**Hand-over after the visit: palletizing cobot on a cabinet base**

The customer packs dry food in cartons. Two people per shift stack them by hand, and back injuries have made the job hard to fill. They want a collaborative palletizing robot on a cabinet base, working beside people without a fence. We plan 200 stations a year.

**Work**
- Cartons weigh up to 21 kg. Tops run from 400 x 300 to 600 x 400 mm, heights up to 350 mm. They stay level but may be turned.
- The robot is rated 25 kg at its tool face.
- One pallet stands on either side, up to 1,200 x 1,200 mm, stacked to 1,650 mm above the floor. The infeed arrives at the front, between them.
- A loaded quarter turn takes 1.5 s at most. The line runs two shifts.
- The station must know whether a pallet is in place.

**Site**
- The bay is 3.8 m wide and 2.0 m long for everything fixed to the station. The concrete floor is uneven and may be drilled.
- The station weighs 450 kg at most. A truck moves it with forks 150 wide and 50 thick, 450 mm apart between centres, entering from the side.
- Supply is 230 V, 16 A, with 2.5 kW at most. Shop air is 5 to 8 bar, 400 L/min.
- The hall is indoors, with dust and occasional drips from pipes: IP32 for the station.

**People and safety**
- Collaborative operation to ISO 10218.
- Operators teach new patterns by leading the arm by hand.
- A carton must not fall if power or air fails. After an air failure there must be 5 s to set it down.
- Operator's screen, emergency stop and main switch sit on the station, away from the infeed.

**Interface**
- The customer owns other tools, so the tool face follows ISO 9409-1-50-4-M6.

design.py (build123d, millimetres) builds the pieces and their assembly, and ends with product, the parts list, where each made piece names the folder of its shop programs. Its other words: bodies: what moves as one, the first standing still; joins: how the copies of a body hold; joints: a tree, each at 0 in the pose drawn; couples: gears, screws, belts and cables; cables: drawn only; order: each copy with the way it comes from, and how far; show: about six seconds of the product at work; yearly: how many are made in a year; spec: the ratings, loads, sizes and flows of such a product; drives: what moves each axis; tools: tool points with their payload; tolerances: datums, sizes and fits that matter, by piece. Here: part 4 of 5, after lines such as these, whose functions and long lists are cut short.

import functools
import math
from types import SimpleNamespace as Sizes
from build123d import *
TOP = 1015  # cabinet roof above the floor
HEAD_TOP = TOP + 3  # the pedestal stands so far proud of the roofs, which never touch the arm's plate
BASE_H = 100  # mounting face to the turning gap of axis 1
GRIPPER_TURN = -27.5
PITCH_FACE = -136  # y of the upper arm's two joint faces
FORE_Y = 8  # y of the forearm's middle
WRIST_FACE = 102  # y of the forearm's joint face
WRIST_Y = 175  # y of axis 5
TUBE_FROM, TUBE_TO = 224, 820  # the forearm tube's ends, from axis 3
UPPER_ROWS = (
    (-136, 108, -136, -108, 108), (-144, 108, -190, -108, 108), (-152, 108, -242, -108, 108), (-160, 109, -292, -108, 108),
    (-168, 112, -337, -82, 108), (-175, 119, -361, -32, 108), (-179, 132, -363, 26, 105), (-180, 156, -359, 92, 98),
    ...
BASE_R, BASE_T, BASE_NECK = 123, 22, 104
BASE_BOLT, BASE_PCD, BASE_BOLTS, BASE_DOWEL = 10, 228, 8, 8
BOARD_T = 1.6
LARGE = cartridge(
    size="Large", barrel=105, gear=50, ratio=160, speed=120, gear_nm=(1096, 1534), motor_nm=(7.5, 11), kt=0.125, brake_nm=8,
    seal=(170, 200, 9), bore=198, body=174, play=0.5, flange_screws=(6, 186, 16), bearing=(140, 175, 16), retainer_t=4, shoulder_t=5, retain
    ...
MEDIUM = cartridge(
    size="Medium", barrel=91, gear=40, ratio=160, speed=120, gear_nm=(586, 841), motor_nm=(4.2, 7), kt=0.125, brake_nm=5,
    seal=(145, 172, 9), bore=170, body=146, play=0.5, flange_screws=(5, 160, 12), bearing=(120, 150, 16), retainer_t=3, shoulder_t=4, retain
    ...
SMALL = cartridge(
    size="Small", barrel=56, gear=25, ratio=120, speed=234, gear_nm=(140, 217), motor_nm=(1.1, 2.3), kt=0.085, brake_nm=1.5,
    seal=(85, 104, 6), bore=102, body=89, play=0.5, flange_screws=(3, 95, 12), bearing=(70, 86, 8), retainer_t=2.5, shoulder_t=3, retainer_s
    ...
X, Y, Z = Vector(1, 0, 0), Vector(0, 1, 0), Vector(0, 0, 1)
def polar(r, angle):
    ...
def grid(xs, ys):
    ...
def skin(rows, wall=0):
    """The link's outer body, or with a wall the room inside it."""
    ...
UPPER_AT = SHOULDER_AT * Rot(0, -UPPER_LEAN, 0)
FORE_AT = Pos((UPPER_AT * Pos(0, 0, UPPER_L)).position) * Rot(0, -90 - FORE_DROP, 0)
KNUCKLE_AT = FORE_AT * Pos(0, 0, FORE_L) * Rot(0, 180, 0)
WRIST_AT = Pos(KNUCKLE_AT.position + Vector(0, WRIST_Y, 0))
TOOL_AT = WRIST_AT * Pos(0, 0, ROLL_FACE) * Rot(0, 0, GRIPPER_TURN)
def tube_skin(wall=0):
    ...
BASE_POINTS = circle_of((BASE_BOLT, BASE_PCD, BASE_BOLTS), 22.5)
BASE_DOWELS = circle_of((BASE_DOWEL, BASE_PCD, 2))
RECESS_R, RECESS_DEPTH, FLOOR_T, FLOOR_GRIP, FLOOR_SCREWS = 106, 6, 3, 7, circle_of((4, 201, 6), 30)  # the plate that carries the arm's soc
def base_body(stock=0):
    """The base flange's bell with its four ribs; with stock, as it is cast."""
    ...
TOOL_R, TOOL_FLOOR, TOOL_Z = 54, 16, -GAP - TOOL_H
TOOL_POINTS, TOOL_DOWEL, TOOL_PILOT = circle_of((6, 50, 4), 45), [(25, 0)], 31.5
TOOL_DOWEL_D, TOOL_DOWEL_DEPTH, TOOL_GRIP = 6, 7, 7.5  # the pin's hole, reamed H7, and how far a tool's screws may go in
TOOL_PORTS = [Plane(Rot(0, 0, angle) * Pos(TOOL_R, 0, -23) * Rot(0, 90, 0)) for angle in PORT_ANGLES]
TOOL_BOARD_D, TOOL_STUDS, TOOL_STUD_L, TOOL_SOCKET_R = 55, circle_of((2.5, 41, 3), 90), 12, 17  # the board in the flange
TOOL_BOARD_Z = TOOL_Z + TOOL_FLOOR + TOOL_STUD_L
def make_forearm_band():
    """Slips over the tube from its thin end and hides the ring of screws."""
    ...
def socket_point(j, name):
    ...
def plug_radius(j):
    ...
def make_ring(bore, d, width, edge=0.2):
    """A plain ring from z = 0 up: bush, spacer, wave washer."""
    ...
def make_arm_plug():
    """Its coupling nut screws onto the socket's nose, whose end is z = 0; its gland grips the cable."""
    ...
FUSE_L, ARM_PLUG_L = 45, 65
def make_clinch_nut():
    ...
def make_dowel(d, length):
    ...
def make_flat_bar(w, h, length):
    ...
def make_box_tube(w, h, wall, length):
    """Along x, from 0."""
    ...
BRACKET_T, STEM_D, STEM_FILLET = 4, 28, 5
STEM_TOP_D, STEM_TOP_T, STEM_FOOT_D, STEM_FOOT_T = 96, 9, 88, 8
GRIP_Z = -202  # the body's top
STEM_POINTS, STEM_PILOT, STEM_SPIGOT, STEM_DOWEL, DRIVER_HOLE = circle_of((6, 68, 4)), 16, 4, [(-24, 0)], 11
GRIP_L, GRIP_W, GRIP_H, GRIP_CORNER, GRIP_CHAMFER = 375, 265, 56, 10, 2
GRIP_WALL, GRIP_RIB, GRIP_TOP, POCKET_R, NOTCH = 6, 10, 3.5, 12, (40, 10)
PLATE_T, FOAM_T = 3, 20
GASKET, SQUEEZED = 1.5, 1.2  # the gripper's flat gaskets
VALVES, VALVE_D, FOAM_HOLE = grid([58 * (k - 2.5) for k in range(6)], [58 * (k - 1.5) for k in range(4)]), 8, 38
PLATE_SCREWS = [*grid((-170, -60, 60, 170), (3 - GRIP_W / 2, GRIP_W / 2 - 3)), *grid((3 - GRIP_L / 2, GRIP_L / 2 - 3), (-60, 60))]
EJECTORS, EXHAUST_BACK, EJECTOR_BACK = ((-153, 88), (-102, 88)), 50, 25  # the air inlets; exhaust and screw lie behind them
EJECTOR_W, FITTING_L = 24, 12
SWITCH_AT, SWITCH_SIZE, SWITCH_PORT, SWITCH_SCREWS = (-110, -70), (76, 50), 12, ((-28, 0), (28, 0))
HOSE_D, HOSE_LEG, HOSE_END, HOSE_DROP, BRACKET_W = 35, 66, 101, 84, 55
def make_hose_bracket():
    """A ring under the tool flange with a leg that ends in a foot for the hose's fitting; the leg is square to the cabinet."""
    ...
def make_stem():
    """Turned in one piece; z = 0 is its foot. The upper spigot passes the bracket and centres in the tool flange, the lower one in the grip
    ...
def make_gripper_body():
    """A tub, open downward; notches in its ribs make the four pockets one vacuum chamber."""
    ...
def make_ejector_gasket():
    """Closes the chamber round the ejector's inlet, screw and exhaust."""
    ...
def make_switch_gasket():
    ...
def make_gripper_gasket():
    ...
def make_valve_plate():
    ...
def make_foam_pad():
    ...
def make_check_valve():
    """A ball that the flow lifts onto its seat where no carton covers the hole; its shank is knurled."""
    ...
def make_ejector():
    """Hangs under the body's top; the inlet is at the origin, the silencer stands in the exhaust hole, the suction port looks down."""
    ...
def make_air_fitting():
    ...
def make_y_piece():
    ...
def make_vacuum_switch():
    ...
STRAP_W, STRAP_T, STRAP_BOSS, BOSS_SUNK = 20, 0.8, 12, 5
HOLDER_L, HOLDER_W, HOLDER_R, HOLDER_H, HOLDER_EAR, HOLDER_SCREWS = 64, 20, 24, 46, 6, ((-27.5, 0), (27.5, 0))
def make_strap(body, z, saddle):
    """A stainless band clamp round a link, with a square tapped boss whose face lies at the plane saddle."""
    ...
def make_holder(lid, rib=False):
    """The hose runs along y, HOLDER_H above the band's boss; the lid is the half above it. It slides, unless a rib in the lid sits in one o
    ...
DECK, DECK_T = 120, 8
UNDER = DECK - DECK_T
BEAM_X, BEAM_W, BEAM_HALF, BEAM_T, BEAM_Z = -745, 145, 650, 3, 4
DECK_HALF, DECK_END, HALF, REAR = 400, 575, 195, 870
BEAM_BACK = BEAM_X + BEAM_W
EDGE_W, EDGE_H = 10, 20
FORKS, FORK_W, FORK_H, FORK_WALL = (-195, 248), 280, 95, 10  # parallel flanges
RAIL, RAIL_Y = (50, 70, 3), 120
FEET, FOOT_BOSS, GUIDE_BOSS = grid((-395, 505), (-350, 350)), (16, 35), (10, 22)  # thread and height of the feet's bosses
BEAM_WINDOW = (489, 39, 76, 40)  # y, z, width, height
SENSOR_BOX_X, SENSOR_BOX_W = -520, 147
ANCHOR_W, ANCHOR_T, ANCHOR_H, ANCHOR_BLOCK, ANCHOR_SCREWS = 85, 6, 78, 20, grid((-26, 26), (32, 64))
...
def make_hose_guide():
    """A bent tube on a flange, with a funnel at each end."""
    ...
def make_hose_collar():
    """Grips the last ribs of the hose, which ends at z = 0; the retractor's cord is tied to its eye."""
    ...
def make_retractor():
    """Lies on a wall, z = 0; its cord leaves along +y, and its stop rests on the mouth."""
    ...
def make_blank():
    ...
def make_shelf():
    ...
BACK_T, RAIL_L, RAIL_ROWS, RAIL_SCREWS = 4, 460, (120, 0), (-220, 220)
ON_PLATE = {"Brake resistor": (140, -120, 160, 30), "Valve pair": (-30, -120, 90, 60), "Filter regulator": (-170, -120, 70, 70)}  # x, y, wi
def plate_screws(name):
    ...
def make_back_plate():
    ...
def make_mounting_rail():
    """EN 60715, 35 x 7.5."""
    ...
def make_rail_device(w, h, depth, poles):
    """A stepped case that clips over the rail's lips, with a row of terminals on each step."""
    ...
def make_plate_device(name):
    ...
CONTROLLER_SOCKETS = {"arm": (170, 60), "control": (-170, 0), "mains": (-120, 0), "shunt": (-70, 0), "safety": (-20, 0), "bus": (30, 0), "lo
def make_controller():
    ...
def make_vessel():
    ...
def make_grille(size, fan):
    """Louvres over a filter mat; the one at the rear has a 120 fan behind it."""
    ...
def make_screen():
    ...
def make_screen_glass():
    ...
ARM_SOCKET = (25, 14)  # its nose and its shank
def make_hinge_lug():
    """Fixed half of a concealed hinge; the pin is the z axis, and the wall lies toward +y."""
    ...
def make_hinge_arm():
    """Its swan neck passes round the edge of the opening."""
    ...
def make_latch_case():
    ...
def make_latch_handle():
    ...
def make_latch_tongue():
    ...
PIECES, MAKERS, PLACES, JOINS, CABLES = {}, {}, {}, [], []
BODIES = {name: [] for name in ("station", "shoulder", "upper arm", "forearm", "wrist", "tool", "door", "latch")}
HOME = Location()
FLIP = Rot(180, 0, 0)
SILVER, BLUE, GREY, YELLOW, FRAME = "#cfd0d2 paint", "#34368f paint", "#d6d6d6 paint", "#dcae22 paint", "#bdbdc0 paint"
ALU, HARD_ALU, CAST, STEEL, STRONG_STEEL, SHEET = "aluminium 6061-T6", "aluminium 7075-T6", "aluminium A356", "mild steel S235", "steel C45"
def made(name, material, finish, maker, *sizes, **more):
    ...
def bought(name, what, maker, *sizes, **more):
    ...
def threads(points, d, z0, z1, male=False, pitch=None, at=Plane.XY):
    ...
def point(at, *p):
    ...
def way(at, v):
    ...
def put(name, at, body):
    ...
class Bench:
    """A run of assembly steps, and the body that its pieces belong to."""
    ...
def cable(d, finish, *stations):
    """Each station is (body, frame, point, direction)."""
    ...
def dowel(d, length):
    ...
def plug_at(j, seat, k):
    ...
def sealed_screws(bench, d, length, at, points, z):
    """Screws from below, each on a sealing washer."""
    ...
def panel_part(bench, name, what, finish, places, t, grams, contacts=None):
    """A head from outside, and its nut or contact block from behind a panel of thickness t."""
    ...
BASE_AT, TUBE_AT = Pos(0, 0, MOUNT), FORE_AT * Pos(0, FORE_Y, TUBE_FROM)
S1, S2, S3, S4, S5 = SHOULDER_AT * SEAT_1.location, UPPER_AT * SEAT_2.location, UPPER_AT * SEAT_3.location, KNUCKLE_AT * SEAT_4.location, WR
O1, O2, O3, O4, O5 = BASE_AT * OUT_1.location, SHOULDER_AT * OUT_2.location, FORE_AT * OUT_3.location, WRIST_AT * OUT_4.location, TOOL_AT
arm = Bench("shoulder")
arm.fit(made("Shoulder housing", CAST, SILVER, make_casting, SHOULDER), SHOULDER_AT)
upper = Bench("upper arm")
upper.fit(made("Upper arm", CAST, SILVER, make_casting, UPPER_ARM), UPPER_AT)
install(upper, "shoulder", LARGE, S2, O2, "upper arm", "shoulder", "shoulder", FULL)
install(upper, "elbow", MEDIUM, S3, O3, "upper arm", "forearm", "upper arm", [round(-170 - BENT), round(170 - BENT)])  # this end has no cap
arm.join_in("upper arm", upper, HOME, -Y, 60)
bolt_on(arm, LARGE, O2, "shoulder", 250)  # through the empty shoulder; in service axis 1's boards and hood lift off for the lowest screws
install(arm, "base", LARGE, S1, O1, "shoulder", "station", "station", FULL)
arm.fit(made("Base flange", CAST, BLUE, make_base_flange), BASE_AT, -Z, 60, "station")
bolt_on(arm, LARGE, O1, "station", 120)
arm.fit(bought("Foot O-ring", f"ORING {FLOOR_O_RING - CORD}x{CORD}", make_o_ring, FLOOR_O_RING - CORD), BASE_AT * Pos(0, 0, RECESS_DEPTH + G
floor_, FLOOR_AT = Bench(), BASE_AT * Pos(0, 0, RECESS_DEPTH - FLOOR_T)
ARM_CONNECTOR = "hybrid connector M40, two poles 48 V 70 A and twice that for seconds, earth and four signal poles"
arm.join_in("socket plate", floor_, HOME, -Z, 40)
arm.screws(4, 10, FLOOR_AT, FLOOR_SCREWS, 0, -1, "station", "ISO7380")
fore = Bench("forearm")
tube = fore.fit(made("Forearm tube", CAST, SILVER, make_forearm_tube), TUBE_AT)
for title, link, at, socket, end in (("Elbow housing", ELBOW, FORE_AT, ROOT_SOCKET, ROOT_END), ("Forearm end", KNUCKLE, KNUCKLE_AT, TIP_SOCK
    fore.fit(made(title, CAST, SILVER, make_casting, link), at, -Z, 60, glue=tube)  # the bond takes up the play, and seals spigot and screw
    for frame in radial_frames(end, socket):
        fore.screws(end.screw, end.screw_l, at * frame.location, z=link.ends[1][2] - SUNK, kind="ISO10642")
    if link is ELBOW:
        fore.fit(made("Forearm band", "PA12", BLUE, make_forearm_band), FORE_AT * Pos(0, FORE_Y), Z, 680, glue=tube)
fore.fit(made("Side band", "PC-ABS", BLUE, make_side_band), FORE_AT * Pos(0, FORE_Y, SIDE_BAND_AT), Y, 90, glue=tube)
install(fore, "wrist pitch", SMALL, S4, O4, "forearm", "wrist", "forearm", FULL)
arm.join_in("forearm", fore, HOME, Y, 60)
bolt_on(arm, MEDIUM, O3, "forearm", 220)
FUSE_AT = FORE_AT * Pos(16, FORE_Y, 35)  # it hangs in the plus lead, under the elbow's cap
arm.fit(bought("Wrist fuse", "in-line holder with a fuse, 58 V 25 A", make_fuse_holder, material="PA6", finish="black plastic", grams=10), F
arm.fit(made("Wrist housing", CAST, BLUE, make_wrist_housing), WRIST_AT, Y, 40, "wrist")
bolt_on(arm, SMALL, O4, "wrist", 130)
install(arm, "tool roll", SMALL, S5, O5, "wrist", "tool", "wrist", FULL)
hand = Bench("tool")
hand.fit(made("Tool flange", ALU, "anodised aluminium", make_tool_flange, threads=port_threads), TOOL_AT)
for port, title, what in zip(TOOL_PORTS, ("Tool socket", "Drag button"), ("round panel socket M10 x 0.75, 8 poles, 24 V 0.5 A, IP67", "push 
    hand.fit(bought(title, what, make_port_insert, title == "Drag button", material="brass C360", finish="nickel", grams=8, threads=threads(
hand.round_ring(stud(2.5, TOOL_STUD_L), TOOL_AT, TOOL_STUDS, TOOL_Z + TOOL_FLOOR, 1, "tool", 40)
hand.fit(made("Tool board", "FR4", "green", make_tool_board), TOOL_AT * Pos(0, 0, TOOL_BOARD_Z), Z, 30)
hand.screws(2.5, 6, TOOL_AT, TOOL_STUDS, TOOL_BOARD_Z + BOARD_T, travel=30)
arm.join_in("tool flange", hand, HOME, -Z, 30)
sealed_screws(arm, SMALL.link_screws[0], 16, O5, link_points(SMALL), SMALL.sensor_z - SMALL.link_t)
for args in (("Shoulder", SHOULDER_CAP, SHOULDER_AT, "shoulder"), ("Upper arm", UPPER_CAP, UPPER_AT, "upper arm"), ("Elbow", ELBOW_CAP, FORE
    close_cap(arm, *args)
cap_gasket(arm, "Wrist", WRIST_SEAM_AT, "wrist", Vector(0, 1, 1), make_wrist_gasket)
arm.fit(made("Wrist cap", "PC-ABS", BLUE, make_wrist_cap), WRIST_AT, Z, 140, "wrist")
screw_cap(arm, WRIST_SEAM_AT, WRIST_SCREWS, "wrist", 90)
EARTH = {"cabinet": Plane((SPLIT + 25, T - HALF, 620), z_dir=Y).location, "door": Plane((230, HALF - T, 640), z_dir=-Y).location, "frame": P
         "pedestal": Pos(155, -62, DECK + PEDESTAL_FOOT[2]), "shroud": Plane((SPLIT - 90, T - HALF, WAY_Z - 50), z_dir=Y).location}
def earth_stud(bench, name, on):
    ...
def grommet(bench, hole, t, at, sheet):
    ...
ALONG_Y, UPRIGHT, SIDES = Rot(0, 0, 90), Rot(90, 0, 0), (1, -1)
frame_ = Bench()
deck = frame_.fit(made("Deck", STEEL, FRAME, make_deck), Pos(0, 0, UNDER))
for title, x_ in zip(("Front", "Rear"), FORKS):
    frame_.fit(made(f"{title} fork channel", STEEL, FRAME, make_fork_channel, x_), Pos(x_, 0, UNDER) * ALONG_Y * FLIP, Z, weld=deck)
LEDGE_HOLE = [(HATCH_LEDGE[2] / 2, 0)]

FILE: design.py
frame_.each(made("Hatch ledge", STEEL, FRAME, make_tapped_bar, HATCH_LEDGE, LEDGE_HOLE, 6), [Pos(HATCH_X - HATCH_LEDGE[2] / 2, y, UNDER - HATCH_LEDGE[1]) for _, y in HATCH_SCREWS], -Z, weld=deck)
frame_.each(made("Shroud cleat", STEEL, FRAME, make_cleat), [Plane((CLEAT_X, s * (HALF - FOOT_FLANGE), DECK), x_dir=(0, s, 0), z_dir=(s, 0, 0)).location for s in SIDES], Y, weld=deck)
trough_, BEAM_SENSORS = Bench(), [Pos(BEAM_BACK - 7, s * BEAM_WINDOW[0], SENSOR_Z) * Rot(0, 0, 90) for s in SIDES]
beam = trough_.fit(made("Crossbeam", STEEL, FRAME, make_crossbeam), Pos(BEAM_X, 0, BEAM_Z), weld=deck)
trough_.each(made("Sensor post", STEEL, FRAME, make_sensor_post), [at * Plane.XZ.offset(-32 - SENSOR_POST[2]).location for at in BEAM_SENSORS], Y, 120, weld=beam)
frame_.join_in("crossbeam", trough_, HOME, -Z, 100)
frame_.each(made("Crossbeam end", STEEL, FRAME, make_trough_end, UNDER - BEAM_Z, True), [Pos(BEAM_X, y, BEAM_Z) * UPRIGHT for y in (BEAM_HALF, BEAM_T - BEAM_HALF)], -Y, 120, weld=beam)
RAILS = {"Front": (BEAM_BACK, FORKS[0] - FORK_W / 2), "Middle": (FORKS[0] + FORK_W / 2, FORKS[1] - FORK_W / 2), "Rear": (FORKS[1] + FORK_W / 2, REAR - BEAM_W)}
for title, (x0, x1) in RAILS.items():
    frame_.each(made(f"{title} rail", STEEL, FRAME, make_box_tube, *RAIL, x1 - x0), [Pos(x0, side * RAIL_Y, UNDER - RAIL[1] / 2) for side in SIDES], -Z, 120, weld=deck)
EDGES = {"Side": (DECK_END - BEAM_BACK, [Pos(BEAM_BACK, s * (DECK_HALF - EDGE_W / 2)) for s in SIDES]),
         "Step": (DECK_HALF - HALF, [Pos(DECK_END - EDGE_W / 2, y) * ALONG_Y for y in (HALF - EDGE_W, EDGE_W - DECK_HALF)]),
         "Tail": (REAR - DECK_END, [Pos(DECK_END, s * (HALF - EDGE_W / 2)) for s in SIDES]),
         "End": (2 * (HALF - EDGE_W), [Pos(REAR - EDGE_W / 2, EDGE_W - HALF) * ALONG_Y])}
bars = {title: frame_.each(made(f"{title} edge bar", STEEL, FRAME, make_flat_bar, EDGE_W, EDGE_H, length), [Pos(0, 0, UNDER - EDGE_H) * at for at in places], -Z, 120, weld=deck) for title, (length, places) in EDGES.items()}
tail = frame_.fit(made("Tail beam", STEEL, FRAME, make_tail_beam), Pos(REAR - BEAM_W, 0, BEAM_Z), -Z, weld=bars["End"])
frame_.each(made("Tail beam end", STEEL, FRAME, make_trough_end, UNDER - EDGE_H - BEAM_Z, False), [Pos(REAR - BEAM_W, y, BEAM_Z) * UPRIGHT for y in (HALF, BEAM_T - HALF)], -Y, weld=tail)
COVERS = [Pos(SENSOR_BOX_X, s * DECK_HALF, BEAM_Z) * Rot(0, 0, 90 + 90 * s) for s in SIDES]
for at, bar in zip(COVERS, bars["Side"]):
    frame_.fit(made("Sensor cover", STEEL, FRAME, make_sensor_cover), at, -Z, weld=bar)
ANCHORS = [(Plane((x, s * y, 0), x_dir=(0, out, 0), z_dir=(out, 0, 0)).location, on) for x, y, out, on in ((BEAM_X, FRONT_ANCHOR_Y, -1, beam), (REAR, REAR_ANCHOR_Y, 1, tail)) for s in SIDES]
for at, on in ANCHORS:
    frame_.fit(made("Anchor block", STEEL, FRAME, make_anchor_block), at, weld=on)
frame_.each(made("Foot boss", STEEL, FRAME, make_foot_boss, *FOOT_BOSS, threads=threads([(0, 0)], FOOT_BOSS[0], 0, FOOT_BOSS[1])), [Pos(x, y, UNDER - FOOT_BOSS[1]) for x, y in FEET], -Z, weld=deck)
SHELF_AT = Pos(SHELF_X, 0, DECK)
CLINCH = bought("Clinch nut M6", "CLINCH M6", make_clinch_nut)
shelf = Bench()
shelf_ = shelf.fit(made("Shelf", STEEL, FRAME, make_shelf), SHELF_AT, weld=deck)
shelf.each(CLINCH, [SHELF_AT * Pos(x, y, SHELF_H - BEAM_T) * FLIP for x, y in CONTROLLER_SCREWS], Z, 50, press=shelf_)
frame_.join_in("shelf", shelf, travel=100)
earth_stud(frame_, "frame", deck)

line = Bench()
line.join_in("base frame", frame_)
grommet(line, DECK_HOLE, DECK_T, Pos(DECK_HOLE_X, 0, DECK), deck)
grommet(line, BEAM_HOLE, BEAM_T, Plane.YZ.offset(BEAM_BACK).location * Pos(0, BEAM_HOLE_Z), beam)
line.from_below()


def level_foot(bench, title, d, pad, height, places, nut_z):
    for at in places:
        foot = Bench()
        foot.fit(bought(title, f"levelling foot {pad}, M{d} x {height}", make_levelling_foot, d, pad, height, material="stainless steel 304", finish="polished steel", threads=threads([(0, 0)], d, 0.36 * pad, height, True)), at)
        foot.nuts(d, at, [(0, 0)], nut_z - {10: 8.4, 16: 14.8}[d])
        foot.steps[-1]["travel"] = height
        bench.join_in(f"{title} {len(PLACES[title])}", foot, HOME, -Z, height)


sensor_ = bought("Pallet sensor", "photoelectric sensor with background suppression, 24 V, 300 mm, brass inserts M4", make_pallet_sensor, material="ABS", finish="#303030 plastic", grams=60,
                 threads=threads([(a, 32) for a, _ in SENSOR_SCREWS], 4, 0, -8, at=Plane.XZ))
for at in BEAM_SENSORS:  # they and their screws go in through the crossbeam's windows
    line.fit(sensor_, at, -Y, 60)
    line.screws(4, 40, at * Plane.XZ.location, SENSOR_BOLTS)
line.fit(made("Hatch", STEEL, FRAME, make_hatch), Pos(HATCH_X, 0, DECK))
line.screws(6, 16, Pos(HATCH_X, 0, DECK), HATCH_SCREWS, kind="ISO10642")
for at in COVERS:
    line.fit(sensor_, at * Pos(0, BEAM_T, 6), -Z, 60)
    line.screws(4, 8, at * Plane.XZ.location, [(a, 38) for a, _ in SENSOR_SCREWS], kind="ISO7380")
level_foot(line, "Levelling foot", FOOT_BOSS[0], 100, DECK + 18, [Pos(x, y) for x, y in FEET], UNDER - FOOT_BOSS[1])

pedestal = Bench()
foot_plate = pedestal.fit(made("Pedestal foot", STEEL, FRAME, make_pedestal_foot), Pos(0, 0, DECK))
COLUMN_Z = DECK + PEDESTAL_FOOT[2]
column_ = pedestal.fit(made("Column", STEEL, FRAME, make_column), Pos(0, 0, COLUMN_Z), weld=foot_plate)
pedestal.each(made("Gusset", STEEL, FRAME, make_gusset), [Rot(0, 0, 45 + 90 * k) * Pos(COLUMN_D / 2, GUSSET_T / 2, COLUMN_Z) * UPRIGHT for k in range(4)], X, weld=[foot_plate, column_])
head_ = pedestal.fit(made("Pedestal head", STEEL, FRAME, make_pedestal_head), Pos(0, 0, HEAD_TOP - HEAD_T), weld=column_)
earth_stud(pedestal, "pedestal", foot_plate)
grommet(pedestal, COLUMN_HOLE, COLUMN_WALL, Plane.YZ.offset(COLUMN_D / 2).location * Pos(0, WAY_Z), column_)
line.join_in("pedestal", pedestal, travel=100)
line.screws(12, 35, HOME, PEDESTAL_BOLTS, line.washers(12, HOME, PEDESTAL_BOLTS, COLUMN_Z))  # 80 N m, with thread locker
line.each(dowel(BASE_DOWEL, 40), [Pos(x, y, HEAD_TOP - HEAD_T) for x, y in BASE_DOWELS], press=head_)
VESSEL_AT, CONTROLLER_AT = Pos(VESSEL_X, VESSEL_Y, DECK), SHELF_AT * Pos(0, 0, SHELF_H)
line.fit(bought("Air vessel", "compressed air vessel 10 L, 10 bar, with foot, safety valve and drain", make_vessel, material=STEEL, finish="grey paint", grams=6500), VESSEL_AT)
line.screws(6, 10, VESSEL_AT, VESSEL_SCREWS, 3)
line.fit(bought("Robot controller", "robot controller, 230 V 2.5 kW in, 48 V 45 A out and 90 A for 2 s from its capacitor store, with soft start, fused control rail, safe motion monitor, fieldbus master and fan", make_controller, material=SHEET, finish="dark grey paint", grams=15000), CONTROLLER_AT)
line.screws(6, 10, CONTROLLER_AT, CONTROLLER_SCREWS, 2)


# Cabinet and shroud
def vent(bench, title, size, at, fan=False):
    what = (f"filter fan {size}, 24 V 5 W, 100 m3/h" if fan else f"louvred filter grille {size}") + ", brass inserts M4"
    bench.fit(bought(title, what, make_grille, size, fan, material="ABS", finish="#c4c4c4 plastic", grams=400 if fan else 90, threads=threads(vent_screws(size), 4, 0, 6)), at, Z, 60)
    bench.screws(4, 6, at, vent_screws(size), -T, -1, kind="ISO7380", travel=45)


cabinet = Bench()
left = cabinet.fit(made("Cabinet side", SHEET, GREY, make_cabinet_side))
cabinet.each(CLINCH, [Pos(x, -FLANGE_Y, DECK + T) for x in CABINET_SCREWS], Z, 20, press=left)
PLATE_AT = Plane((PLATE_X, PLATE_Y, PLATE_Z), x_dir=(-1, 0, 0), z_dir=(0, 1, 0)).location
WELD_BUSH = bought("Weld bush", "tapped weld bush M6, 12 x 15", make_ring, 6, 12, 15, material=STEEL, finish="steel", threads=threads([(0, 0)], 6, 15, 0))
cabinet.each(WELD_BUSH, [PLATE_AT * Pos(x, y, -15) for x, y in PLATE_STUDS], Z, 30, weld=left)
earth_stud(cabinet, "cabinet", left)
partition_ = cabinet.fit(made("Partition", SHEET, GREY, make_partition), Plane.YZ.offset(SPLIT).location, -Z, weld=left)
back_ = cabinet.fit(made("Cabinet back", SHEET, GREY, make_cabinet_back), HOME, X, weld=left)
door_wall = Bench()
right = door_wall.fit(made("Door side", SHEET, GREY, make_door_side))
door_wall.each(CLINCH, [Pos(x, FLANGE_Y, DECK + T) for x in CABINET_SCREWS], Z, 20, press=right)
door_stop = door_wall.fit(made("Door stop", STEEL, GREY, make_flat_bar, *DOOR_STOP), Plane((DOOR_X1 + 2, HALF - T, DOOR_Z0 + 10), x_dir=(0, 0, 1), z_dir=(0, -1, 0)).location, weld=right)
for title, (length, angle) in DRIP_BARS.items():
    along = Vector(polar(1, angle)[0], 0, polar(1, angle)[1])
    door_wall.fit(made(title, STEEL, GREY, make_flat_bar, *DOOR_STOP[:2], length), Plane(Vector(DOOR_BREAK, HALF - T, DOOR_Z1) + along * 3.5, x_dir=along, z_dir=(0, -1, 0)).location, weld=right)
door_ = door_wall.fit(made("Door", SHEET, GREY, make_door), HOME, Y, 40, "door")
door_wall.each(made("Door rib", STEEL, GREY, make_angle, *DOOR_RIB), [Plane((220, HALF - T, z), x_dir=(1, 0, 0), z_dir=(0, -1, 0)).location for z in (200, 740)], Z, 40, "door", weld=door_)
earth_stud(door_wall, "door", door_)
HINGE = "concealed weld-on hinge with swan neck, 95 degrees"
for z_ in HINGE_Z:
    lug_, neck = door_wall.pair((bought("Hinge lug", HINGE, make_hinge_lug, material=STEEL, finish=GREY), "station"), (bought("Hinge arm", HINGE, make_hinge_arm, material=STEEL, finish=GREY), "door"), Pos(*HINGE_AT, z_), -Y, 40)
    JOINS.extend([[lug_, right, "weld"], [neck, door_, "weld"]])
cabinet.join_in("door wall", door_wall, HOME, Y, 100)
JOINS.extend([[right, partition_, "weld"], [right, back_, "weld"]])
top_ = cabinet.fit(made("Cabinet roof", SHEET, GREY, make_cabinet_roof), weld=[left, right])
desk, CONSOLE_AT = Bench(), CONSOLE.location
console_ = desk.fit(made("Console", SHEET, GREY, make_console), CONSOLE_AT)
desk.each(made("Switch well", SHEET, GREY, make_switch_well), [CONSOLE_AT * Pos(x, y, -CONSOLE_T) for x, y in WELLS], -Z, weld=console_)
cabinet.join_in("console", desk, CONSOLE_AT, Z, 60)
JOINS.extend([console_, other, "weld"] for other in (left, right, back_, top_))  # the seam with the roof is TIG welded from end to end, against drips, and ground flush

cabinet.fit(bought("Edge trim", "push-on edge trim for sheet 1.5, joined to a ring", make_edge_trim, material="rubber EPDM", finish="black rubber"),
            Plane.YZ.offset(SPLIT).location * Pos(0, WAY_Z) * FLIP, Z, 20, press=partition_)

PANEL = "touch panel 13.3 inch, 24 V 15 W"
SCREEN_PLACE, WELL_PLACES = CONSOLE_AT * Pos(0, SCREEN_AT), [CONSOLE_AT * Pos(x, y, -CONSOLE_T - WELL_DEPTH) for x, y in WELLS]
JOINS.append([*cabinet.pair((bought("Screen", PANEL, make_screen, material="ABS", finish="#505258 plastic", grams=1600, threads=threads(SCREEN_STUDS, 4, 0, -8, True)), "station"),
             (bought("Screen glass", PANEL, make_screen_glass, material="glass", finish="#1560d0 plastic", grams=120), "station"), SCREEN_PLACE, Z, 60), "glue"])
cabinet.nuts(4, SCREEN_PLACE, SCREEN_STUDS, -CONSOLE_T, -1)
panel_part(cabinet, "Push button", "flat push button 22, 24 V 2 A", "stainless steel", [CONSOLE_AT * Pos(x, y) for x, y in BUTTONS], CONSOLE_T, 30)
cabinet.fit(bought("Stop plate", "yellow backing plate 60 for an emergency stop", make_ring, 22.4, 60, 1, material="PC", finish="#f0c818 plastic"), WELL_PLACES[0])
panel_part(cabinet, "Stop button", "emergency stop button 22, two break contacts, 24 V 2 A", "#d01818 plastic", [WELL_PLACES[0] * Pos(0, 0, 1)], T + 1, 40, (36, 52))
panel_part(cabinet, "Isolator", "main isolator switch, two poles, 250 V 25 A", "#c03030 plastic", WELL_PLACES[1:], T, 80, (50, 60))
panel_part(cabinet, "Signal lamp", "domed signal lamp 56, three colours, 24 V 2 W", "chrome", [Pos(x, y, TOP) for x, y in LAMPS], T, 70)
vent(cabinet, "Filter fan", VENT, BACK.location * Pos(0, REAR_VENT_Z), True)
cabinet.body = "door"
vent(cabinet, "Door grille", VENT, RIGHT.location * Pos(-DOOR_VENT[0], DOOR_VENT[1]))
cabinet.from_below()
LATCH, LATCH_PLACE = "cabinet latch with turning handle, key lock and tongue", RIGHT.location * Pos(-LATCH_AT[0], LATCH_AT[1])
cabinet.pair((bought("Latch case", LATCH, make_latch_case, material="zinc", finish="#e0e0e0 paint", threads=threads(LATCH_SCREWS, 4, 0, 6)), "door"),
             (bought("Latch handle", LATCH, make_latch_handle, material="zinc", finish="chrome", threads=threads([(0, 0)], 4, TONGUE_Z - TONGUE_T + 0.1, TONGUE_Z - TONGUE_T + 9)), "latch"), LATCH_PLACE, Z, 30)
cabinet.screws(4, 6, LATCH_PLACE, LATCH_SCREWS, -T, -1, kind="ISO7380", travel=45)
cabinet.from_below()
tongue_ = cabinet.fit(bought("Latch tongue", LATCH, make_latch_tongue, material=STEEL, finish="zinc steel"), LATCH_PLACE, -Z, 20, "latch")
cabinet.screws(4, 6, LATCH_PLACE, z=TONGUE_Z - TONGUE_T, up=-1, body="latch", kind="ISO7380", travel=45)
cabinet.from_below()
cabinet.body = "station"

# name: what it is, row, middle, (width, height, depth, terminals), grams, colour
RAIL_DEVICES = {
    "Breaker": ("circuit breaker with residual current trip, two poles, 230 V C16", 0, 180, (36, 86, 74, 2), 220, "#e4e4e0"),
    "Contactor": ("safety contactor for 60 V DC: a making and a breaking pole of 100 A, a making contact of 6 A and a mirror contact, coil 24 V", 0, (132, 76), (54, 96, 110, 5), 800, "#3c4044"),
    "Supply 24 V": ("power supply 230 V to 24 V 10 A", 0, 15, (60, 124, 118, 5), 800, "#a8acb0"),
    "Safety controller": ("two-channel safety controller with restart interlock and monitored reset, SIL 3, 24 V", 0, -55, (50, 104, 116, 8), 300, "#e8c020"),
    "Logic controller": ("PLC with 32 inputs and 32 outputs, 24 V", 0, -145, (110, 100, 80, 12), 500, "#50565c"),
    "Mains terminals": ("finger-safe terminal strip, 8 poles, five of them earth and clamped to the rail, 250 V 32 A", 1, 170, (64, 56, 46, 8), 160, "#70a050"),
    "Arm terminals": ("terminal strip, 5 poles, one of them earth and clamped to the rail, 60 V 100 A", 1, 95, (60, 56, 46, 5), 200, "#909498"),
    "Discharge unit": ("discharge resistor in a rail case, 1 ohm 50 W, 2 kW for 0.3 s", 1, 42, (36, 90, 70, 2), 250, "#a8acb0"),
    "Signal terminals": ("terminal strip, 24 poles, 24 V 10 A", 1, -60, (156, 56, 46, 24), 300, "#909498"),
    "Fuse block": ("electronic fuse, 24 V 6 A", 1, -151, (18, 80, 70, 1), 60, "#e4e4e0"),
    "Brake release": ("brake release unit for a remote hold-to-run button, with its own battery, fused outputs 48 V 1 A and 24 V 1 A", 1, -187, (45, 90, 100, 5), 700, "#d86018")}
wired = Bench()
wired.fit(made("Back plate", STEEL, "zinc steel", make_back_plate), PLATE_AT)
ON_RAILS = PLATE_AT * Pos(0, 0, BACK_T)
rails = wired.each(bought("Mounting rail", f"mounting rail EN 60715, 35 x 7.5 x {RAIL_L}", make_mounting_rail, material=STEEL, finish="zinc steel"), [ON_RAILS * Pos(0, y) for y in RAIL_ROWS])
wired.screws(4, 6, ON_RAILS, grid(RAIL_SCREWS, RAIL_ROWS), 1, kind="ISO7380")
for title, (what, row, middles, size, grams, colour) in RAIL_DEVICES.items():
    for x_ in middles if isinstance(middles, tuple) else [middles]:
        wired.fit(bought(title, what, make_rail_device, *size, material="PC V0", finish=f"{colour} plastic", grams=grams), ON_RAILS * Pos(x_, RAIL_ROWS[row]), Z, 140, snap=rails[row])
for title, what, grams in (("Brake resistor", "braking resistor 0.68 ohm 300 W, 5 kW for 1 s", 550), ("Valve pair", "two solenoid valves on a manifold, 24 V 2 W: supply normally open, vent normally closed, with silencer", 420), ("Filter regulator", "air filter and regulator with non-return valve and pressure switch, 10 bar, push-in ports 8", 380)):
    wired.fit(bought(title, what, make_plate_device, title, material=ALU, finish="aluminium", grams=grams), ON_RAILS * Pos(*ON_PLATE[title][:2]))
    wired.screws(4, 8, ON_RAILS, plate_screws(title), 3, kind="ISO7380")
cabinet.steps += [{"group": "back plate", "steps": wired.steps}, {"put": ["@back plate"], "path": [[0, 20, 0], [0, 0, -800]]}]
cabinet.screws(6, 12, ON_RAILS, PLATE_STUDS)
line.join_in("cabinet", cabinet, travel=1000)
line.screws(6, 16, HOME, grid(CABINET_SCREWS, (-FLANGE_Y, FLANGE_Y)), UNDER, -1)

shroud = Bench()
front_ = shroud.fit(made("Shroud front", SHEET, BLUE, make_shroud_front))
walls = []
for at, s in ((HOME, -1), (Pos(FRONT + T + SPLIT, 0) * Rot(0, 0, 180), 1)):
    walls.append(shroud.fit(made("Shroud side", SHEET, BLUE, make_shroud_side), at, -Y, weld=front_))
    lugs = [Plane((SPLIT, s * (HALF - T), z_), x_dir=(0, -s, 0), z_dir=(-1, 0, 0)).location for z_ in LUG_Z]
    shroud.each(made("Shroud lug", STEEL, BLUE, make_tapped_bar, LUG, [(LUG_HOLE, 0)], 6), lugs, X, 40, weld=walls[-1])
    if at is HOME:
        earth_stud(shroud, "shroud", walls[0])
BEND_AT, REEL_AT = Pos(BOX_PORT[0], 0, TOP), Plane((BOX_PORT[0] + COLLAR_EYE, HALF - T - 15, REEL_Z), x_dir=X, z_dir=-Y).location
COLLAR_AT = BEND_AT * on_bend(BEND_ANGLE) * Pos(0, 0, HOSE_STORED)
shroud.each(WELD_BUSH, [REEL_AT * Pos(x, y, -15) for x, y in REEL_SCREWS], Z, 30, weld=walls[1])
shroud.fit(bought("Hose retractor", "spring retractor 30 N with 1.5 m of cord and an adjustable cord stop, for wall mounting", make_retractor, material=ALU, finish="dark grey paint", grams=600), REEL_AT, Z, 40)
shroud.screws(6, 12, REEL_AT, REEL_SCREWS, REEL_FOOT)
roof_ = shroud.fit(made("Shroud roof", SHEET, BLUE, make_shroud_roof), weld=[front_, *walls])
shroud.each(made("Box bar", STEEL, BLUE, make_box_bar), [Pos(x, 0, TOP) for x in BOX_BARS], weld=roof_)
shroud.fit(made("Hose guide", "PA12", "#383838 plastic", make_hose_guide), BEND_AT)
shroud.screws(4, 12, BEND_AT, BEND_SCREWS, BEND_FLANGE[2])
shroud.lock_nuts(4, BEND_AT, BEND_SCREWS, -T)
shroud.fit(bought("Hose collar", "end collar with an eye for corrugated hose NW29", make_hose_collar, material="PA6", finish="black plastic", grams=15), COLLAR_AT, X, 900)  # it hangs between hose and cord
vent(shroud, "Front grille", SMALL_VENT, FACE.location * Pos(0, FRONT_VENT_Z))
panel_part(shroud, "Mains inlet", "panel plug M22, two poles and earth, 250 V 16 A", "grey plastic", [FACE.location * Pos(*INLETS[0])], T, 20)
panel_part(shroud, "Air inlet", "bulkhead quick coupling for air, M22 x 1.5, 10 bar", "nickel", [FACE.location * Pos(*INLETS[1])], T, 60)
box_, BOX_AT = Bench(), Pos(0, 0, TOP)
hood_ = box_.fit(made("Cable box", SHEET, "#e2e0de paint", make_cable_box), BOX_AT)
box_.each(made("Cable box end", SHEET, "#e2e0de paint", make_cable_box_end), [BOX_AT * Pos(BOX_X0, 0), BOX_AT * Pos(BOX_X1, 0) * Rot(0, 0, 180)], -X, 40, weld=hood_)
box_.fit(bought("Blanking cover", f"push-in blanking cover for a square hole of {BLANK_HOLE}", make_blank, material="LDPE", finish="#e2e0de plastic"), BOX_AT * Plane.XZ.offset(BOX_HALF).location * Pos(*BLANK_AT), Z, 20, press=hood_)
BOX_PORT_AT = BOX_AT * Plane.XZ.offset(BOX_HALF).location * Pos(*BOX_PORT)
panel_part(box_, "Hose bush", f"slide bush M{HOSE_BUSH} with a bell mouth for corrugated hose NW29", "#606060 plastic", [BOX_PORT_AT], T, 15)
shroud.join_in("cable box", box_, travel=100)
for s in SIDES:
    shroud.screws(3, 10, BOX_AT * Plane.XZ.location, [(x, BOX_BAR / 2) for x in BOX_BARS], s * BOX_HALF, s, kind="ISO7380")

line.fit(made("Mounting plate", ALU, BLUE, make_mounting_plate), Pos(0, 0, HEAD_TOP))
ARM_PLUG_AT = FLOOR_AT * FLIP * Pos(0, 0, ARM_SOCKET[0])  # its cable's loop in the cabinet lets the plug come up out of the column, under the hoisted arm

arm.fit(bought("Arm plug", f"cable plug with gland of a {ARM_CONNECTOR}", make_arm_plug, material="PA6", finish="black plastic", grams=150, threads=threads([(0, 0)], 40, 0, -15, pitch=1.5)), ARM_PLUG_AT, Z, 30, "station")
line.join_in("arm", arm, travel=100)
line.screws(BASE_BOLT, 50, BASE_AT, BASE_POINTS, BASE_T - 1, travel=100, aside=400)
# The shroud comes off only for a new hose or retractor, and the third scanner before it. It gets its leads and tubes on the bench; they are drawn through the partition's window
# as it slides under its cleats, and end on terminals and push-in ports behind the door.
line.join_in("shroud", shroud, HOME, -X, 900)
lug_screws = line.screws(6, 10, Plane.YZ.offset(SPLIT).location, LUG_POINTS, T)
line.steps[-1] = {"put": lug_screws, "path": [[60, 0, 0], [0, 500, 0]], "aside": {copy: [0, 700, 0] for copy in BODIES["door"] + BODIES["latch"]}}  # through the open door

# The gripper
FACE_AT = TOOL_AT * Pos(0, 0, TOOL_Z)
GRIP_AT, BRACKET_AT = FACE_AT * Pos(0, 0, GRIP_Z), FACE_AT * Rot(0, 0, -GRIPPER_TURN)
stem_ = Bench("tool")
spool = stem_.fit(made("Stem", ALU, "anodised aluminium", make_stem), GRIP_AT)
stem_.fit(dowel(5, 12), GRIP_AT * Pos(*STEM_DOWEL[0], -5), -Z, 30, press=spool)
stem_.fit(dowel(TOOL_DOWEL_D, 16), FACE_AT * Pos(*TOOL_DOWEL[0], -10), Z, 30, press=spool)
stem_.fit(made("Hose bracket", "aluminium 5052-H32", "#303030 paint", make_hose_bracket), BRACKET_AT, Z, 120)
panel_part(stem_, "Hose fitting", "fitting M25 for corrugated hose NW29", "#606060 plastic", [BRACKET_AT * Pos(-HOSE_END, 0, -HOSE_DROP)], BRACKET_T, 25)
line.join_in("stem", stem_, HOME, -Z, 40)
line.screws(6, 20, FACE_AT, TOOL_POINTS, -BRACKET_T - STEM_TOP_T, -1, "tool", travel=230)
grip = Bench("tool")
grip.fit(made("Gripper body", ALU, "anodised aluminium", make_gripper_body), GRIP_AT)
INLET_PLACES = [GRIP_AT * Pos(x, y) for x, y in EJECTORS]
grip.each(made("Ejector gasket", "rubber EPDM", "black rubber", make_ejector_gasket), [at * Pos(0, 0, -GRIP_TOP - (GASKET + SQUEEZED) / 2) for at in INLET_PLACES], -Z, 70)
grip.each(bought("Ejector", "multistage vacuum ejector with silencer, vacuum non-return valve and brass inserts, 5 bar, sucks 190 L/min on 65 L/min of air", make_ejector, material="PA6-GF30", finish="black plastic", grams=70,
                 threads=threads([(0, 0)], 10, 0, -10, pitch=1) + threads([(0, -EJECTOR_BACK)], 5, 0, -10)), [at * Pos(0, 0, -GRIP_TOP - SQUEEZED) for at in INLET_PLACES], -Z, 70)
grip.screws(5, 12, GRIP_AT, [(x, y - EJECTOR_BACK) for x, y in EJECTORS], kind="ISO7380")
grip.each(bought("Air fitting", "push-in fitting M10 x 1 for tube 8, with sealing ring", make_air_fitting, material="brass C360", finish="nickel", threads=threads([(0, 0)], 10, 0, -FITTING_L, True, 1)), INLET_PLACES, Z, 30)
SWITCH_PLACE = GRIP_AT * Pos(*SWITCH_AT, SQUEEZED)
grip.fit(made("Switch gasket", "rubber EPDM", "black rubber", make_switch_gasket), SWITCH_PLACE * Pos(0, 0, -(GASKET + SQUEEZED) / 2))
grip.fit(bought("Vacuum switch", "vacuum switch with display and normally closed vent valve, 24 V 2 W, -1 to 0 bar, brass inserts M3", make_vacuum_switch, material="ABS", finish="#c8c8c8 plastic", grams=110, threads=threads(SWITCH_SCREWS, 3, 0, 8)), SWITCH_PLACE)
grip.screws(3, 10, SWITCH_PLACE, SWITCH_SCREWS, -GRIP_TOP - SQUEEZED, -1, travel=70)
line.join_in("gripper", grip, HOME, -Z, 40)
sealed_screws(line, 6, 55, GRIP_AT, STEM_POINTS, NOTCH[1] - GRIP_H)
valves, VALVE_AT = Bench("tool"), GRIP_AT * Pos(0, 0, -GRIP_H - SQUEEZED - PLATE_T)
valve_plate = valves.fit(made("Valve plate", "aluminium 5052-H32", "anodised aluminium", make_valve_plate), VALVE_AT)
valves.each(bought("Check valve", "self-closing flow valve 8, with knurled press-in shank", make_check_valve, material=ALU, finish="aluminium", grams=1.5), [VALVE_AT * Pos(x, y) for x, y in VALVES], Z, 20, press=valve_plate)
valves.fit(made("Gripper gasket", "rubber EPDM", "black rubber", make_gripper_gasket), GRIP_AT * Pos(0, 0, -GRIP_H - (GASKET + SQUEEZED) / 2), Z, 30)
line.join_in("valve plate", valves, HOME, -Z, 30)
line.screws(3, 10, VALVE_AT, PLATE_SCREWS, 0, -1, "tool", "ISO7380")
FOAM_AT = VALVE_AT * Pos(0, 0, -FOAM_T)
foam_ = line.fit(made("Foam pad", "foam", "black foam", make_foam_pad), FOAM_AT, -Z, 30, "tool", glue=valve_plate)  # closed-cell EPDM, a wear part that peels off and bares the plate's screws

Y_PIECE_AT = BRACKET_AT * Pos(-HOSE_END, 87, -HOSE_DROP - 44) * Rot(0, 0, GRIPPER_TURN) * Rot(30, 0, 0)  # it hangs on its three tubes
line.steps.append({"put": [put(bought("Y piece", "push-in Y piece for tube 8", make_y_piece, material="PBT", finish="#404040 plastic", grams=6), Y_PIECE_AT, "tool")], "from": [-1, 0, 0], "travel": 80})

# Hose holders: body, link's frame, its skin, height on it, the link's middle and the hose's place (x, y) there, the copy that the band grips
HOLDERS = {
    "Base": ("station", BASE_AT, base_body, BASE_H - 12, (0, 0), (0, -165), "Base flange-1"),
    "Lower": ("upper arm", UPPER_AT, lambda: skin(UPPER_ROWS), 186, (0, -266), (145, -284), "Upper arm-1"),
    "Upper": ("upper arm", UPPER_AT, lambda: skin(UPPER_ROWS), 768, (0, -262), (142, -275), "Upper arm-1"),
    "Elbow": ("forearm", FORE_AT * Pos(0, FORE_Y), make_forearm_band, TUBE_FROM, (0, 0), (136, 0), "Forearm band-1"),
    "Wrist": ("forearm", TUBE_AT, tube_skin, TUBE_TO - TUBE_FROM - STRAP_W / 2 - 1, (0, 0), (124, 0), "Forearm tube-1")}
HOSE_AT = {}
for title, (body_, at, skin_of, height, middle, hose, link_) in HOLDERS.items():
    outward = (Vector(*hose) - Vector(*middle)).normalized()
    saddle_ = Plane(Vector(*hose, height) - outward * HOLDER_H, x_dir=Z.cross(outward), z_dir=outward)
    band_ = put(bought(f"{title} band clamp", f"stainless band clamp {STRAP_W} wide with a tapped boss, for the {title.lower()} hose holder", lambda f, *rest: make_strap(f(), *rest), skin_of, height, saddle_,
                       material="stainless steel 304", finish="polished steel", flexible=True, threads=threads([(0, 0)], 5, 0, -6.5, at=saddle_)), at, body_)
    line.steps.append({"put": [band_], "in_place": "opened"})
    JOINS.append([band_, link_, "clamp"])
    HOSE_AT[title] = at * saddle_.location * Pos(0, 0, HOLDER_H)
    line.fit(made("Hose holder", "PA12", "#383838 plastic", make_holder, False), HOSE_AT[title], Z, 40, body_)
    line.screws(5, 12, HOSE_AT[title], z=7 - HOLDER_H, body=body_, travel=60)
    line.fit(made("Ribbed holder lid" if title == "Lower" else "Hose holder lid", "PA12", "#383838 plastic", make_holder, True, title == "Lower"), HOSE_AT[title], Z, 40, body_)
    line.screws(4, 20, HOSE_AT[title], HOLDER_SCREWS, HOLDER_EAR, 1, body_)
    line.lock_nuts(4, HOSE_AT[title], HOLDER_SCREWS, -HOLDER_EAR, body_, aside=250)

# Guides, scanners and anchors go on at the site
for s in SIDES:
    guide_, lying = Bench(), Plane((BEAM_X, 0, GUIDE_Z), x_dir=(0, s, 0), z_dir=(1, 0, 0)).location
    GUIDE_AT, HOOD_AT = lying * Pos(BEAM_HALF, 0, GUIDE_W / 2), Pos(0, s * (GUIDE_TIP - HOOD_L / 2))
    rail_ = guide_.fit(made("Guide", STEEL, YELLOW, make_guide), GUIDE_AT)
    cover_ = guide_.fit(made("Guide hood", STEEL, YELLOW, make_hood), HOOD_AT, Z, weld=rail_)
    guide_.fit(made("Guide hood end", STEEL, YELLOW, make_hood_end), Pos(0, s * (GUIDE_TIP - HOOD_L + BEAM_T / 2) + BEAM_T / 2) * UPRIGHT, -Y, weld=cover_)
    FOOT_AT = HOOD_AT * Pos(SCANNER_X, 0)
    guide_.fit(made("Guide foot boss", STEEL, YELLOW, make_foot_boss, *GUIDE_BOSS), FOOT_AT * Pos(0, 0, HOOD_TOP - BEAM_T - GUIDE_BOSS[1]), -Z, weld=cover_)
    GUARD_AT = FOOT_AT * Pos(0, 0, HOOD_TOP) * Rot(0, 0, 90 - 90 * s)
    guide_.each(bought("Weld stud", "weld stud M5 x 10", make_dowel, 5, 10, material=STEEL, finish="zinc steel", threads=threads([(0, 0)], 5, 0, 10, True)), [GUARD_AT * Pos(x, y) for x, y in GUARD_STUDS], Z, 20, weld=cover_)
    grommet(guide_, 10, BEAM_T, HOOD_AT * Pos(*HOOD_HOLE, HOOD_TOP), cover_)
    grommet(guide_, GUIDE_HOLE_D, BEAM_T, GUIDE_AT * Pos(GUIDE_HOLE - BEAM_HALF, 0, GUIDE_W / 2), rail_)
    guide_.from_below()
    guide_.fit(bought("Tube plug", f"ribbed plug for tube {GUIDE_H} x {GUIDE_W} x {BEAM_T}", make_tube_plug, material="HDPE", finish="#e6e6e6 plastic", grams=18), GUIDE_AT * Pos(GUIDE_TIP - BEAM_HALF, 0), X, 30, press=rail_)
    eye = Bench()
    eye.fit(made("Scanner guard", "stainless steel 304", "stainless steel", make_scanner_guard), GUARD_AT)
    eye.fit(bought("Scanner", "safety laser scanner, 270 degrees, protective field 5 m, two safe outputs, 24 V 4 W, brass inserts M5", make_scanner, material="ABS", finish="#dcdcdc plastic", grams=350, threads=threads(SCANNER_SCREWS, 5, 0, 10)), GUARD_AT * Pos(0, 0, BEAM_T), Y)
    eye.screws(5, 12, GUARD_AT, SCANNER_SCREWS, 0, -1)
    guide_.join_in(f"scanner {len(PLACES['Scanner'])}", eye, travel=40)
    guide_.nuts(5, GUARD_AT, GUARD_STUDS, BEAM_T)
    level_foot(guide_, "Guide foot", GUIDE_BOSS[0], 60, HOOD_TOP - 8, [FOOT_AT], HOOD_TOP - BEAM_T - GUIDE_BOSS[1])
    guide_.fit(made("Splice bar", STEEL, YELLOW, make_splice_bar), lying * Pos(SPLICE_Y, 0, BEAM_T), -X, 300)
    guide_.screws(10, 35, lying, SPLICE_GUIDE_BOLTS, 0, -1)
    guide_.nuts(10, lying, SPLICE_GUIDE_BOLTS, BEAM_T + SPLICE_T)
    line.join_in(f"guide {len(PLACES['Guide'])}", guide_, lying, X, 280)
    line.screws(10, 20, lying, SPLICE_BEAM_BOLTS, 0, -1)
# The third scanner follows the shroud, which slides in over the hatch
eye, EYE_AT = Bench(), Pos(HATCH_X, 0, DECK) * HATCH_EYE.location
eye.fit("Scanner guard", EYE_AT)
eye.fit("Scanner", EYE_AT * Pos(0, 0, BEAM_T), Y)
eye.screws(5, 12, EYE_AT, SCANNER_SCREWS, 0, -1)
line.join_in("scanner 3", eye, travel=40)
line.screws(5, 12, EYE_AT, GUARD_STUDS, BEAM_T)
for at, _ in ANCHORS:
    line.fit(made("Anchor bracket", STEEL, "zinc steel", make_anchor), at * Pos(0, 0, ANCHOR_BLOCK))
    line.screws(8, 20, at, ANCHOR_SCREWS, line.washers(8, at, ANCHOR_SCREWS, ANCHOR_BLOCK + ANCHOR_T), kind="ISO7380")

# ---------------------------------------------------------------- Cables, hoses and air lines
def spot(at, *p):
    return (at * Pos(*p)).position


def route(d, finish, *corners):
    """A cable from corner to corner, with round bends. A body's name holds for the corners after it."""
    body, points = "station", []
    for corner in corners:
        if isinstance(corner, str):
            body = corner
        else:
            points.append((body, Vector(corner)))
    legs = [b - a for (_, a), (_, b) in zip(points, points[1:])]
    wants = [0, *[4 * d * math.tan(math.radians(a.get_angle(b) / 2)) for a, b in zip(legs, legs[1:])], 0]
    shares = [min(1, 0.95 * leg.length / (a + b + 1e-9)) for leg, a, b in zip(legs, wants, wants[1:])]
    stations = [(points[0][0], HOME, points[0][1], legs[0])]
    for k, (body, p) in enumerate(points[1:-1], 1):
        back = max(wants[k] * min(shares[k - 1:k + 1]), 0.1 * min(legs[k - 1].length, legs[k].length) * (wants[k] < d))
        stations += [(body, HOME, p + leg.normalized() * (back * side), leg) for side, leg in ((-1, legs[k - 1]), (1, legs[k]))]
    cable(d, finish, *stations, (points[-1][0], HOME, points[-1][1], legs[-1]))


def from_plug(j, seat, k, side, way_out):
    """The first corners of a lead that leaves a bus plug: down the output tube, up, or away over the board."""
    at, r, z = plug_at(j, seat, k), plug_radius(j), (j.plug[2] - 1) / 2
    rest = {"tube": [(-r, z)], "up": [(7 - r, z)], "over": [(0.4 * r - r, z), (-1.4 * r, j.plug[2] + 0.7 * j.plug[2])]}[way_out]
    return [spot(at, x, side, height) for x, height in [(-j.plug[0] / 2, z), *rest]]


def on_axis(j, seat, k, side, z):
    return spot(plug_at(j, seat, k), -plug_radius(j), side, z - j.power_z - BOARD_T)


def socket(name, side=0, rise=35):
    x, y = CONTROLLER_SOCKETS[name]
    return [spot(CONTROLLER_AT, x, y + side, CONTROLLER[2] + 12 + up) for up in (0, rise)]


# The bus in the arm: plus, the cable with fieldbus and control rail, and minus lie side by side
SERVICE_LOOP = ((-341, 75), (-305, 230), (-305, 620), (-262, 620), (-262, 480), (-219, 480), (-219, 690), (-320, 810))  # y, z in the upper arm

for n_, colour in ((-1, "red silicone"), (0, "green plastic"), (1, "black silicone")):
    a_, b_ = 5 * n_, 3 * n_
    thick, thin = (4.6, 2.9) if n_ else (4, 2.9)
    route(thick, colour, on_axis(LARGE, S1, 0, a_, RECESS_DEPTH - FLOOR_T + ARM_SOCKET[1] - BASE_H), "shoulder", *from_plug(LARGE, S1, 0, a_, "tube")[::-1])
    route(thick, colour, "shoulder", *from_plug(LARGE, S1, 1, a_, "up"), on_axis(LARGE, S2, 0, a_, PITCH_FACE + a_), "upper arm", *from_plug(LARGE, S2, 0, a_, "tube")[::-1])
    route(thick, colour, "upper arm", *from_plug(LARGE, S2, 1, a_, "over"), *[spot(UPPER_AT, a_, y, z) for y, z in SERVICE_LOOP], *from_plug(MEDIUM, S3, 0, -a_, "over")[::-1])
    in_elbow = ["upper arm", *from_plug(MEDIUM, S3, 1, a_, "tube"), "forearm", on_axis(MEDIUM, S3, 1, a_, PITCH_FACE - FORE_Y)]
    to_wrist = [*[spot(KNUCKLE_AT, b_, y, z) for y, z in ((FORE_Y, 150), (-18, 85), (-42, 42))], *from_plug(SMALL, S4, 1, b_, "over")[::-1]]
    if n_ < 0:  # plus stays thick as far as the fuse
        route(thick, colour, *in_elbow, spot(FUSE_AT, 0, 0, -10), spot(FUSE_AT, 0, 0, 0))
        route(thin, colour, "forearm", spot(FUSE_AT, 0, 0, FUSE_L), spot(FUSE_AT, 0, 0, FUSE_L + 30), *to_wrist)
    else:
        route(thin, colour, *in_elbow, *to_wrist)
    route(thin, colour, "forearm", *from_plug(SMALL, S4, 0, b_, "tube"), "wrist", on_axis(SMALL, S4, 0, b_, WRIST_FACE - WRIST_Y + 40.5), spot(WRIST_AT, b_, -40.5, 60), *from_plug(SMALL, S5, 0, -b_, "over")[::-1])
route(2.9, "green plastic", "wrist", *from_plug(SMALL, S5, 1, 0, "tube"), "tool", spot(TOOL_AT, 0, 0, TOOL_BOARD_Z + BOARD_T + 4))
for port, d_, side in ((TOOL_PORTS[0], 2.9, 0), (TOOL_PORTS[1], 1, 0.5), (TOOL_PORTS[1], 1, -0.5)):
    at = TOOL_AT * port.location
    cable(d_, "grey plastic", ("tool", at, (0, 4 * side, -20), -Z), ("tool", at, (port.origin.Z - TOOL_BOARD_Z + 1.6, side, TOOL_SOCKET_R + 2.5 - TOOL_R), -Z))
for j_, out_, host_, link_ in ((LARGE, O1, "shoulder", "station"), (LARGE, O2, "upper arm", "shoulder"), (MEDIUM, O3, "upper arm", "forearm"), (SMALL, O4, "forearm", "wrist"), (SMALL, O5, "wrist", "tool")):
    r_, low, top = j_.tube[1] / 2 - 1, j_.sensor_z - 1.1, j_.control_z + BOARD_T
    seat_ = {O1: S1, O2: S2, O3: S3, O4: S4, O5: S5}[out_]
    route(1.1, "white plastic", link_, spot(out_, sum(j_.windows) / 2 - 1.6, 0, low), spot(out_, r_, 0, low), spot(out_, r_, 0, j_.back_z - 20), host_, spot(seat_, r_, 0, top + 1.5), spot(seat_, *socket_point(j_, "gauge"), top + 1.5))

# The corrugated hose, with the air line and the vacuum switch's cable inside it
HOSE_WAY = [
    ("station", COLLAR_AT, -Z), *[("station", BEND_AT * on_bend(BEND_ANGLE * k / 4), -Z) for k in (4, 3, 2, 1, 0)],
    ("station", BOX_PORT_AT * Pos(0, 0, 12), Z), ("station", (-228, -128, 1056)), ("station", (-191, -158, 1088)), ("station", (-150, -170, 1100)), ("station", (-93, -182, 1068)),
    ("station", (-38, -180, 1054)), ("station", HOSE_AT["Base"], Y), ("shoulder", (41, -190, 1205)), ("shoulder", (123, -232, 1248)), ("shoulder", (188, -266, 1302)), ("upper arm", (212, -280, 1375)),
    ("upper arm", (188, -284, 1457)), ("upper arm", HOSE_AT["Lower"], Y), ("upper arm", HOSE_AT["Upper"], Y), ("upper arm", (-78, -218, 2299)), ("upper arm", (-109, -125, 2389)),
    ("upper arm", (-172, -60, 2423)), ("forearm", (-251, -10, 2399)), ("forearm", (-347, 4, 2325)), ("forearm", HOSE_AT["Elbow"], Y), ("forearm", HOSE_AT["Wrist"], Y),
    ("forearm", (-1070, 60, 1852)), ("wrist", (-1126, 125, 1788)), ("wrist", (-1144, 165, 1700)), ("tool", BRACKET_AT * Pos(-HOSE_END, 0, 12 - HOSE_DROP), -Z)]
hose_points = [p.position if along else Vector(p) for _, p, *along in HOSE_WAY]
HOSE = [(body_, p, (0, 0, 0), along[0]) if along else (body_, HOME, p, hose_points[k + 1] - hose_points[k - 1]) for k, (body_, p, *along) in enumerate(HOSE_WAY)]
route(2, "black plastic", spot(REEL_AT, *REEL_MOUTH), spot(COLLAR_AT, COLLAR_EYE, 0, -6))  # the retractor's cord
cable(HOSE_D, "#b4b4b6 plastic", *HOSE)


def through_hose(d, finish, side, before, after):
    """A line from the cabinet that hangs in a loop to the hose's end, runs its length, so far off its middle, and on to the gripper."""
    foot = spot(COLLAR_AT, side, 0, 60)
    route(d, finish, *before, (foot.X, -130, WAY_Z + 50), (foot.X, -130, foot.Z), foot, spot(COLLAR_AT, side, 0, 8))
    CABLES[-1]["through"] += [[body, [round(p[0] + side, 3), *p[1:]], heading] for body, p, heading in CABLES[HOSE_NUMBER]["through"]]
    CABLES[-1]["through"] += [["tool", point(at, *p), way(at, v)] for at, p, v in after]


HOSE_NUMBER, AIR = len(CABLES) - 1, "#1c6cd0 plastic"
for inlet, side in zip(INLET_PLACES, (-5.5, 5.5)):
    cable(8, AIR, ("tool", Y_PIECE_AT, (side, 0, -6), -Z), ("tool", inlet, (0, 0, 18), -Z), ("tool", inlet, (0, 0, 6), -Z))


# The cabinet's wiring; the wires cross in front of the devices
def terminal(name, pole, side, n=0):
    """A device's terminal on its upper (1) or lower (-1) step, and the corner in front of it."""
    _, row, middles, (w, h, depth, poles), *_ = RAIL_DEVICES[name]
    x = (middles[n] if isinstance(middles, tuple) else middles) + w * ((pole + 0.5) / poles - 0.5)
    return [spot(ON_RAILS, x, RAIL_ROWS[row] + side * (h / 2 - 8), z) for z in (0.65 * depth - 4, 132 + 4 * (len(CABLES) % 9))]


def behind(at, depth, x=0, reach=30):
    return [spot(at, x, 0, -depth - more) for more in (0, reach)]


def plate_port(name, x, y=0, z=15, reach=35):
    """A port in the left (-1) or right (1) side of a device on the back plate, and the corners that lead to the front."""
    a, b, w, _ = ON_PLATE[name]
    return [spot(ON_RAILS, a + x * (w / 2 + out), b + y, height) for out, height in ((0, z), (reach, z), (reach, 110))]


def wire(d, finish, start, end, *between):
    route(d, finish, *start, *between, *end[::-1])


def window_way(y, z=WAY_Z):
    """Through the partition, from the cabinet into the shroud."""
    return [(SPLIT + 50, y, z), (SPLIT - 60, y, z)]


def from_inlet(k):
    y = -INLETS[k][0]
    return [*[(FRONT + x, y * out, INLETS[k][1]) for x, out in ((12, 1), (50, 1), (120, 1.7), (255, 1.7))], *window_way(2.2 * y, WAY_Z - 20)[::-1]]


wire(9, "black rubber", from_inlet(0), terminal("Mains terminals", 6, -1))
for pole, colour in ((0, "brown plastic"), (1, "blue plastic")):
    side = 20 * pole - 10
    wire(3.4, colour, terminal("Mains terminals", 6 + pole, 1), behind(WELL_PLACES[1], T + 60, side))
    wire(3.4, colour, behind(WELL_PLACES[1] * Pos(0, 14), T + 60, side), terminal("Breaker", pole, 1))
    wire(3.4, colour, terminal("Breaker", pole, -1), socket("mains", side / 2))
    wire(2.6, colour, terminal("Breaker", pole, -1), terminal("Supply 24 V", pole, -1))
    wire(3.4, ("red plastic", "black plastic")[pole], socket("shunt", side / 2), plate_port("Brake resistor", 1, 20 + side / 2, reach=15))
    wire(2.6, ("red plastic", "black plastic")[pole], (terminal("Fuse block", 0, -1), terminal("Supply 24 V", 1, 1))[pole], terminal("Signal terminals", 22 + pole, 1))
    wire(2.6, "#e07010 plastic", behind(WELL_PLACES[0], T + 52, side), terminal("Safety controller", pole, 1), (735, -20, 760))
    wire(3, "#e07010 plastic", terminal("Safety controller", pole, -1), terminal("Contactor", 4, -1, pole))
    wire(2, "#e07010 plastic", terminal("Contactor", 2 + pole, -1), terminal("Contactor", 2 + pole, 1, 1))
# The drive rail's plus passes the making poles of both contactors; either breaking pole lays the discharge resistor across the arm's side
for start_, end_ in ((socket("arm", -6), terminal("Contactor", 0, 1)), (terminal("Contactor", 0, -1), terminal("Contactor", 0, 1, 1)), (terminal("Contactor", 0, -1, 1), terminal("Arm terminals", 0, 1))):
    wire(6, "red plastic", start_, end_)
wire(6, "black plastic", socket("arm", 6), terminal("Arm terminals", 1, 1))
for n_ in (0, 1):
    wire(3.4, "red plastic", terminal("Arm terminals", 0, 1), terminal("Contactor", 1, 1, n_))
    wire(3.4, "red plastic", terminal("Contactor", 1, -1, n_), terminal("Discharge unit", 0, 1))
wire(3.4, "black plastic", terminal("Discharge unit", 1, -1), terminal("Arm terminals", 1, -1))
# One cable runs from the arm's terminals over a loop and up the column to the arm's socket
LOOP = terminal("Arm terminals", 2, -1)[0]
route(14, "black rubber", LOOP, (LOOP.X, 60, LOOP.Z), (LOOP.X + 130, 60, LOOP.Z), (LOOP.X + 130, 60, WAY_Z), (SPLIT + 90, 0, WAY_Z), (0, 0, WAY_Z), spot(ARM_PLUG_AT, 0, 0, ARM_PLUG_L))
# The control rail passes both contactors and the brake release; the mirror contacts close a loop on the safety controller
for start_, end_ in ((socket("control", -5), terminal("Contactor", 2, 1)), (terminal("Contactor", 2, -1, 1), terminal("Brake release", 0, 1)),
                     (terminal("Safety controller", 2, 1), terminal("Contactor", 3, 1)), (terminal("Contactor", 3, -1, 1), terminal("Safety controller", 2, -1))):
    wire(2, "#e07010 plastic", start_, end_)
wire(5, "green plastic", socket("control", 5), terminal("Brake release", 1, 1))
wire(5, "green plastic", terminal("Brake release", 1, -1), terminal("Arm terminals", 2, 1))
wire(2.6, "red plastic", terminal("Supply 24 V", 0, 1), terminal("Fuse block", 0, 1))
EARTH_WIRE = "#8cb820 plastic"
for pole, end_ in enumerate((socket("mains"), terminal("Supply 24 V", 2, -1))):
    wire(3.4, EARTH_WIRE, terminal("Mains terminals", pole, -1), end_)
for pole, side, name_, reach_, between in ((2, -1, "cabinet", 140, []), (3, -1, "frame", 360, []), (4, -1, "pedestal", 330, []), (1, 1, "shroud", 90, [(260, -20, 560), *window_way(-100, WAY_Z - 50)])):
    wire(3.4, EARTH_WIRE, terminal("Mains terminals", pole, side), [spot(EARTH[name_], 0, 0, z) for z in (12, reach_)], *between)
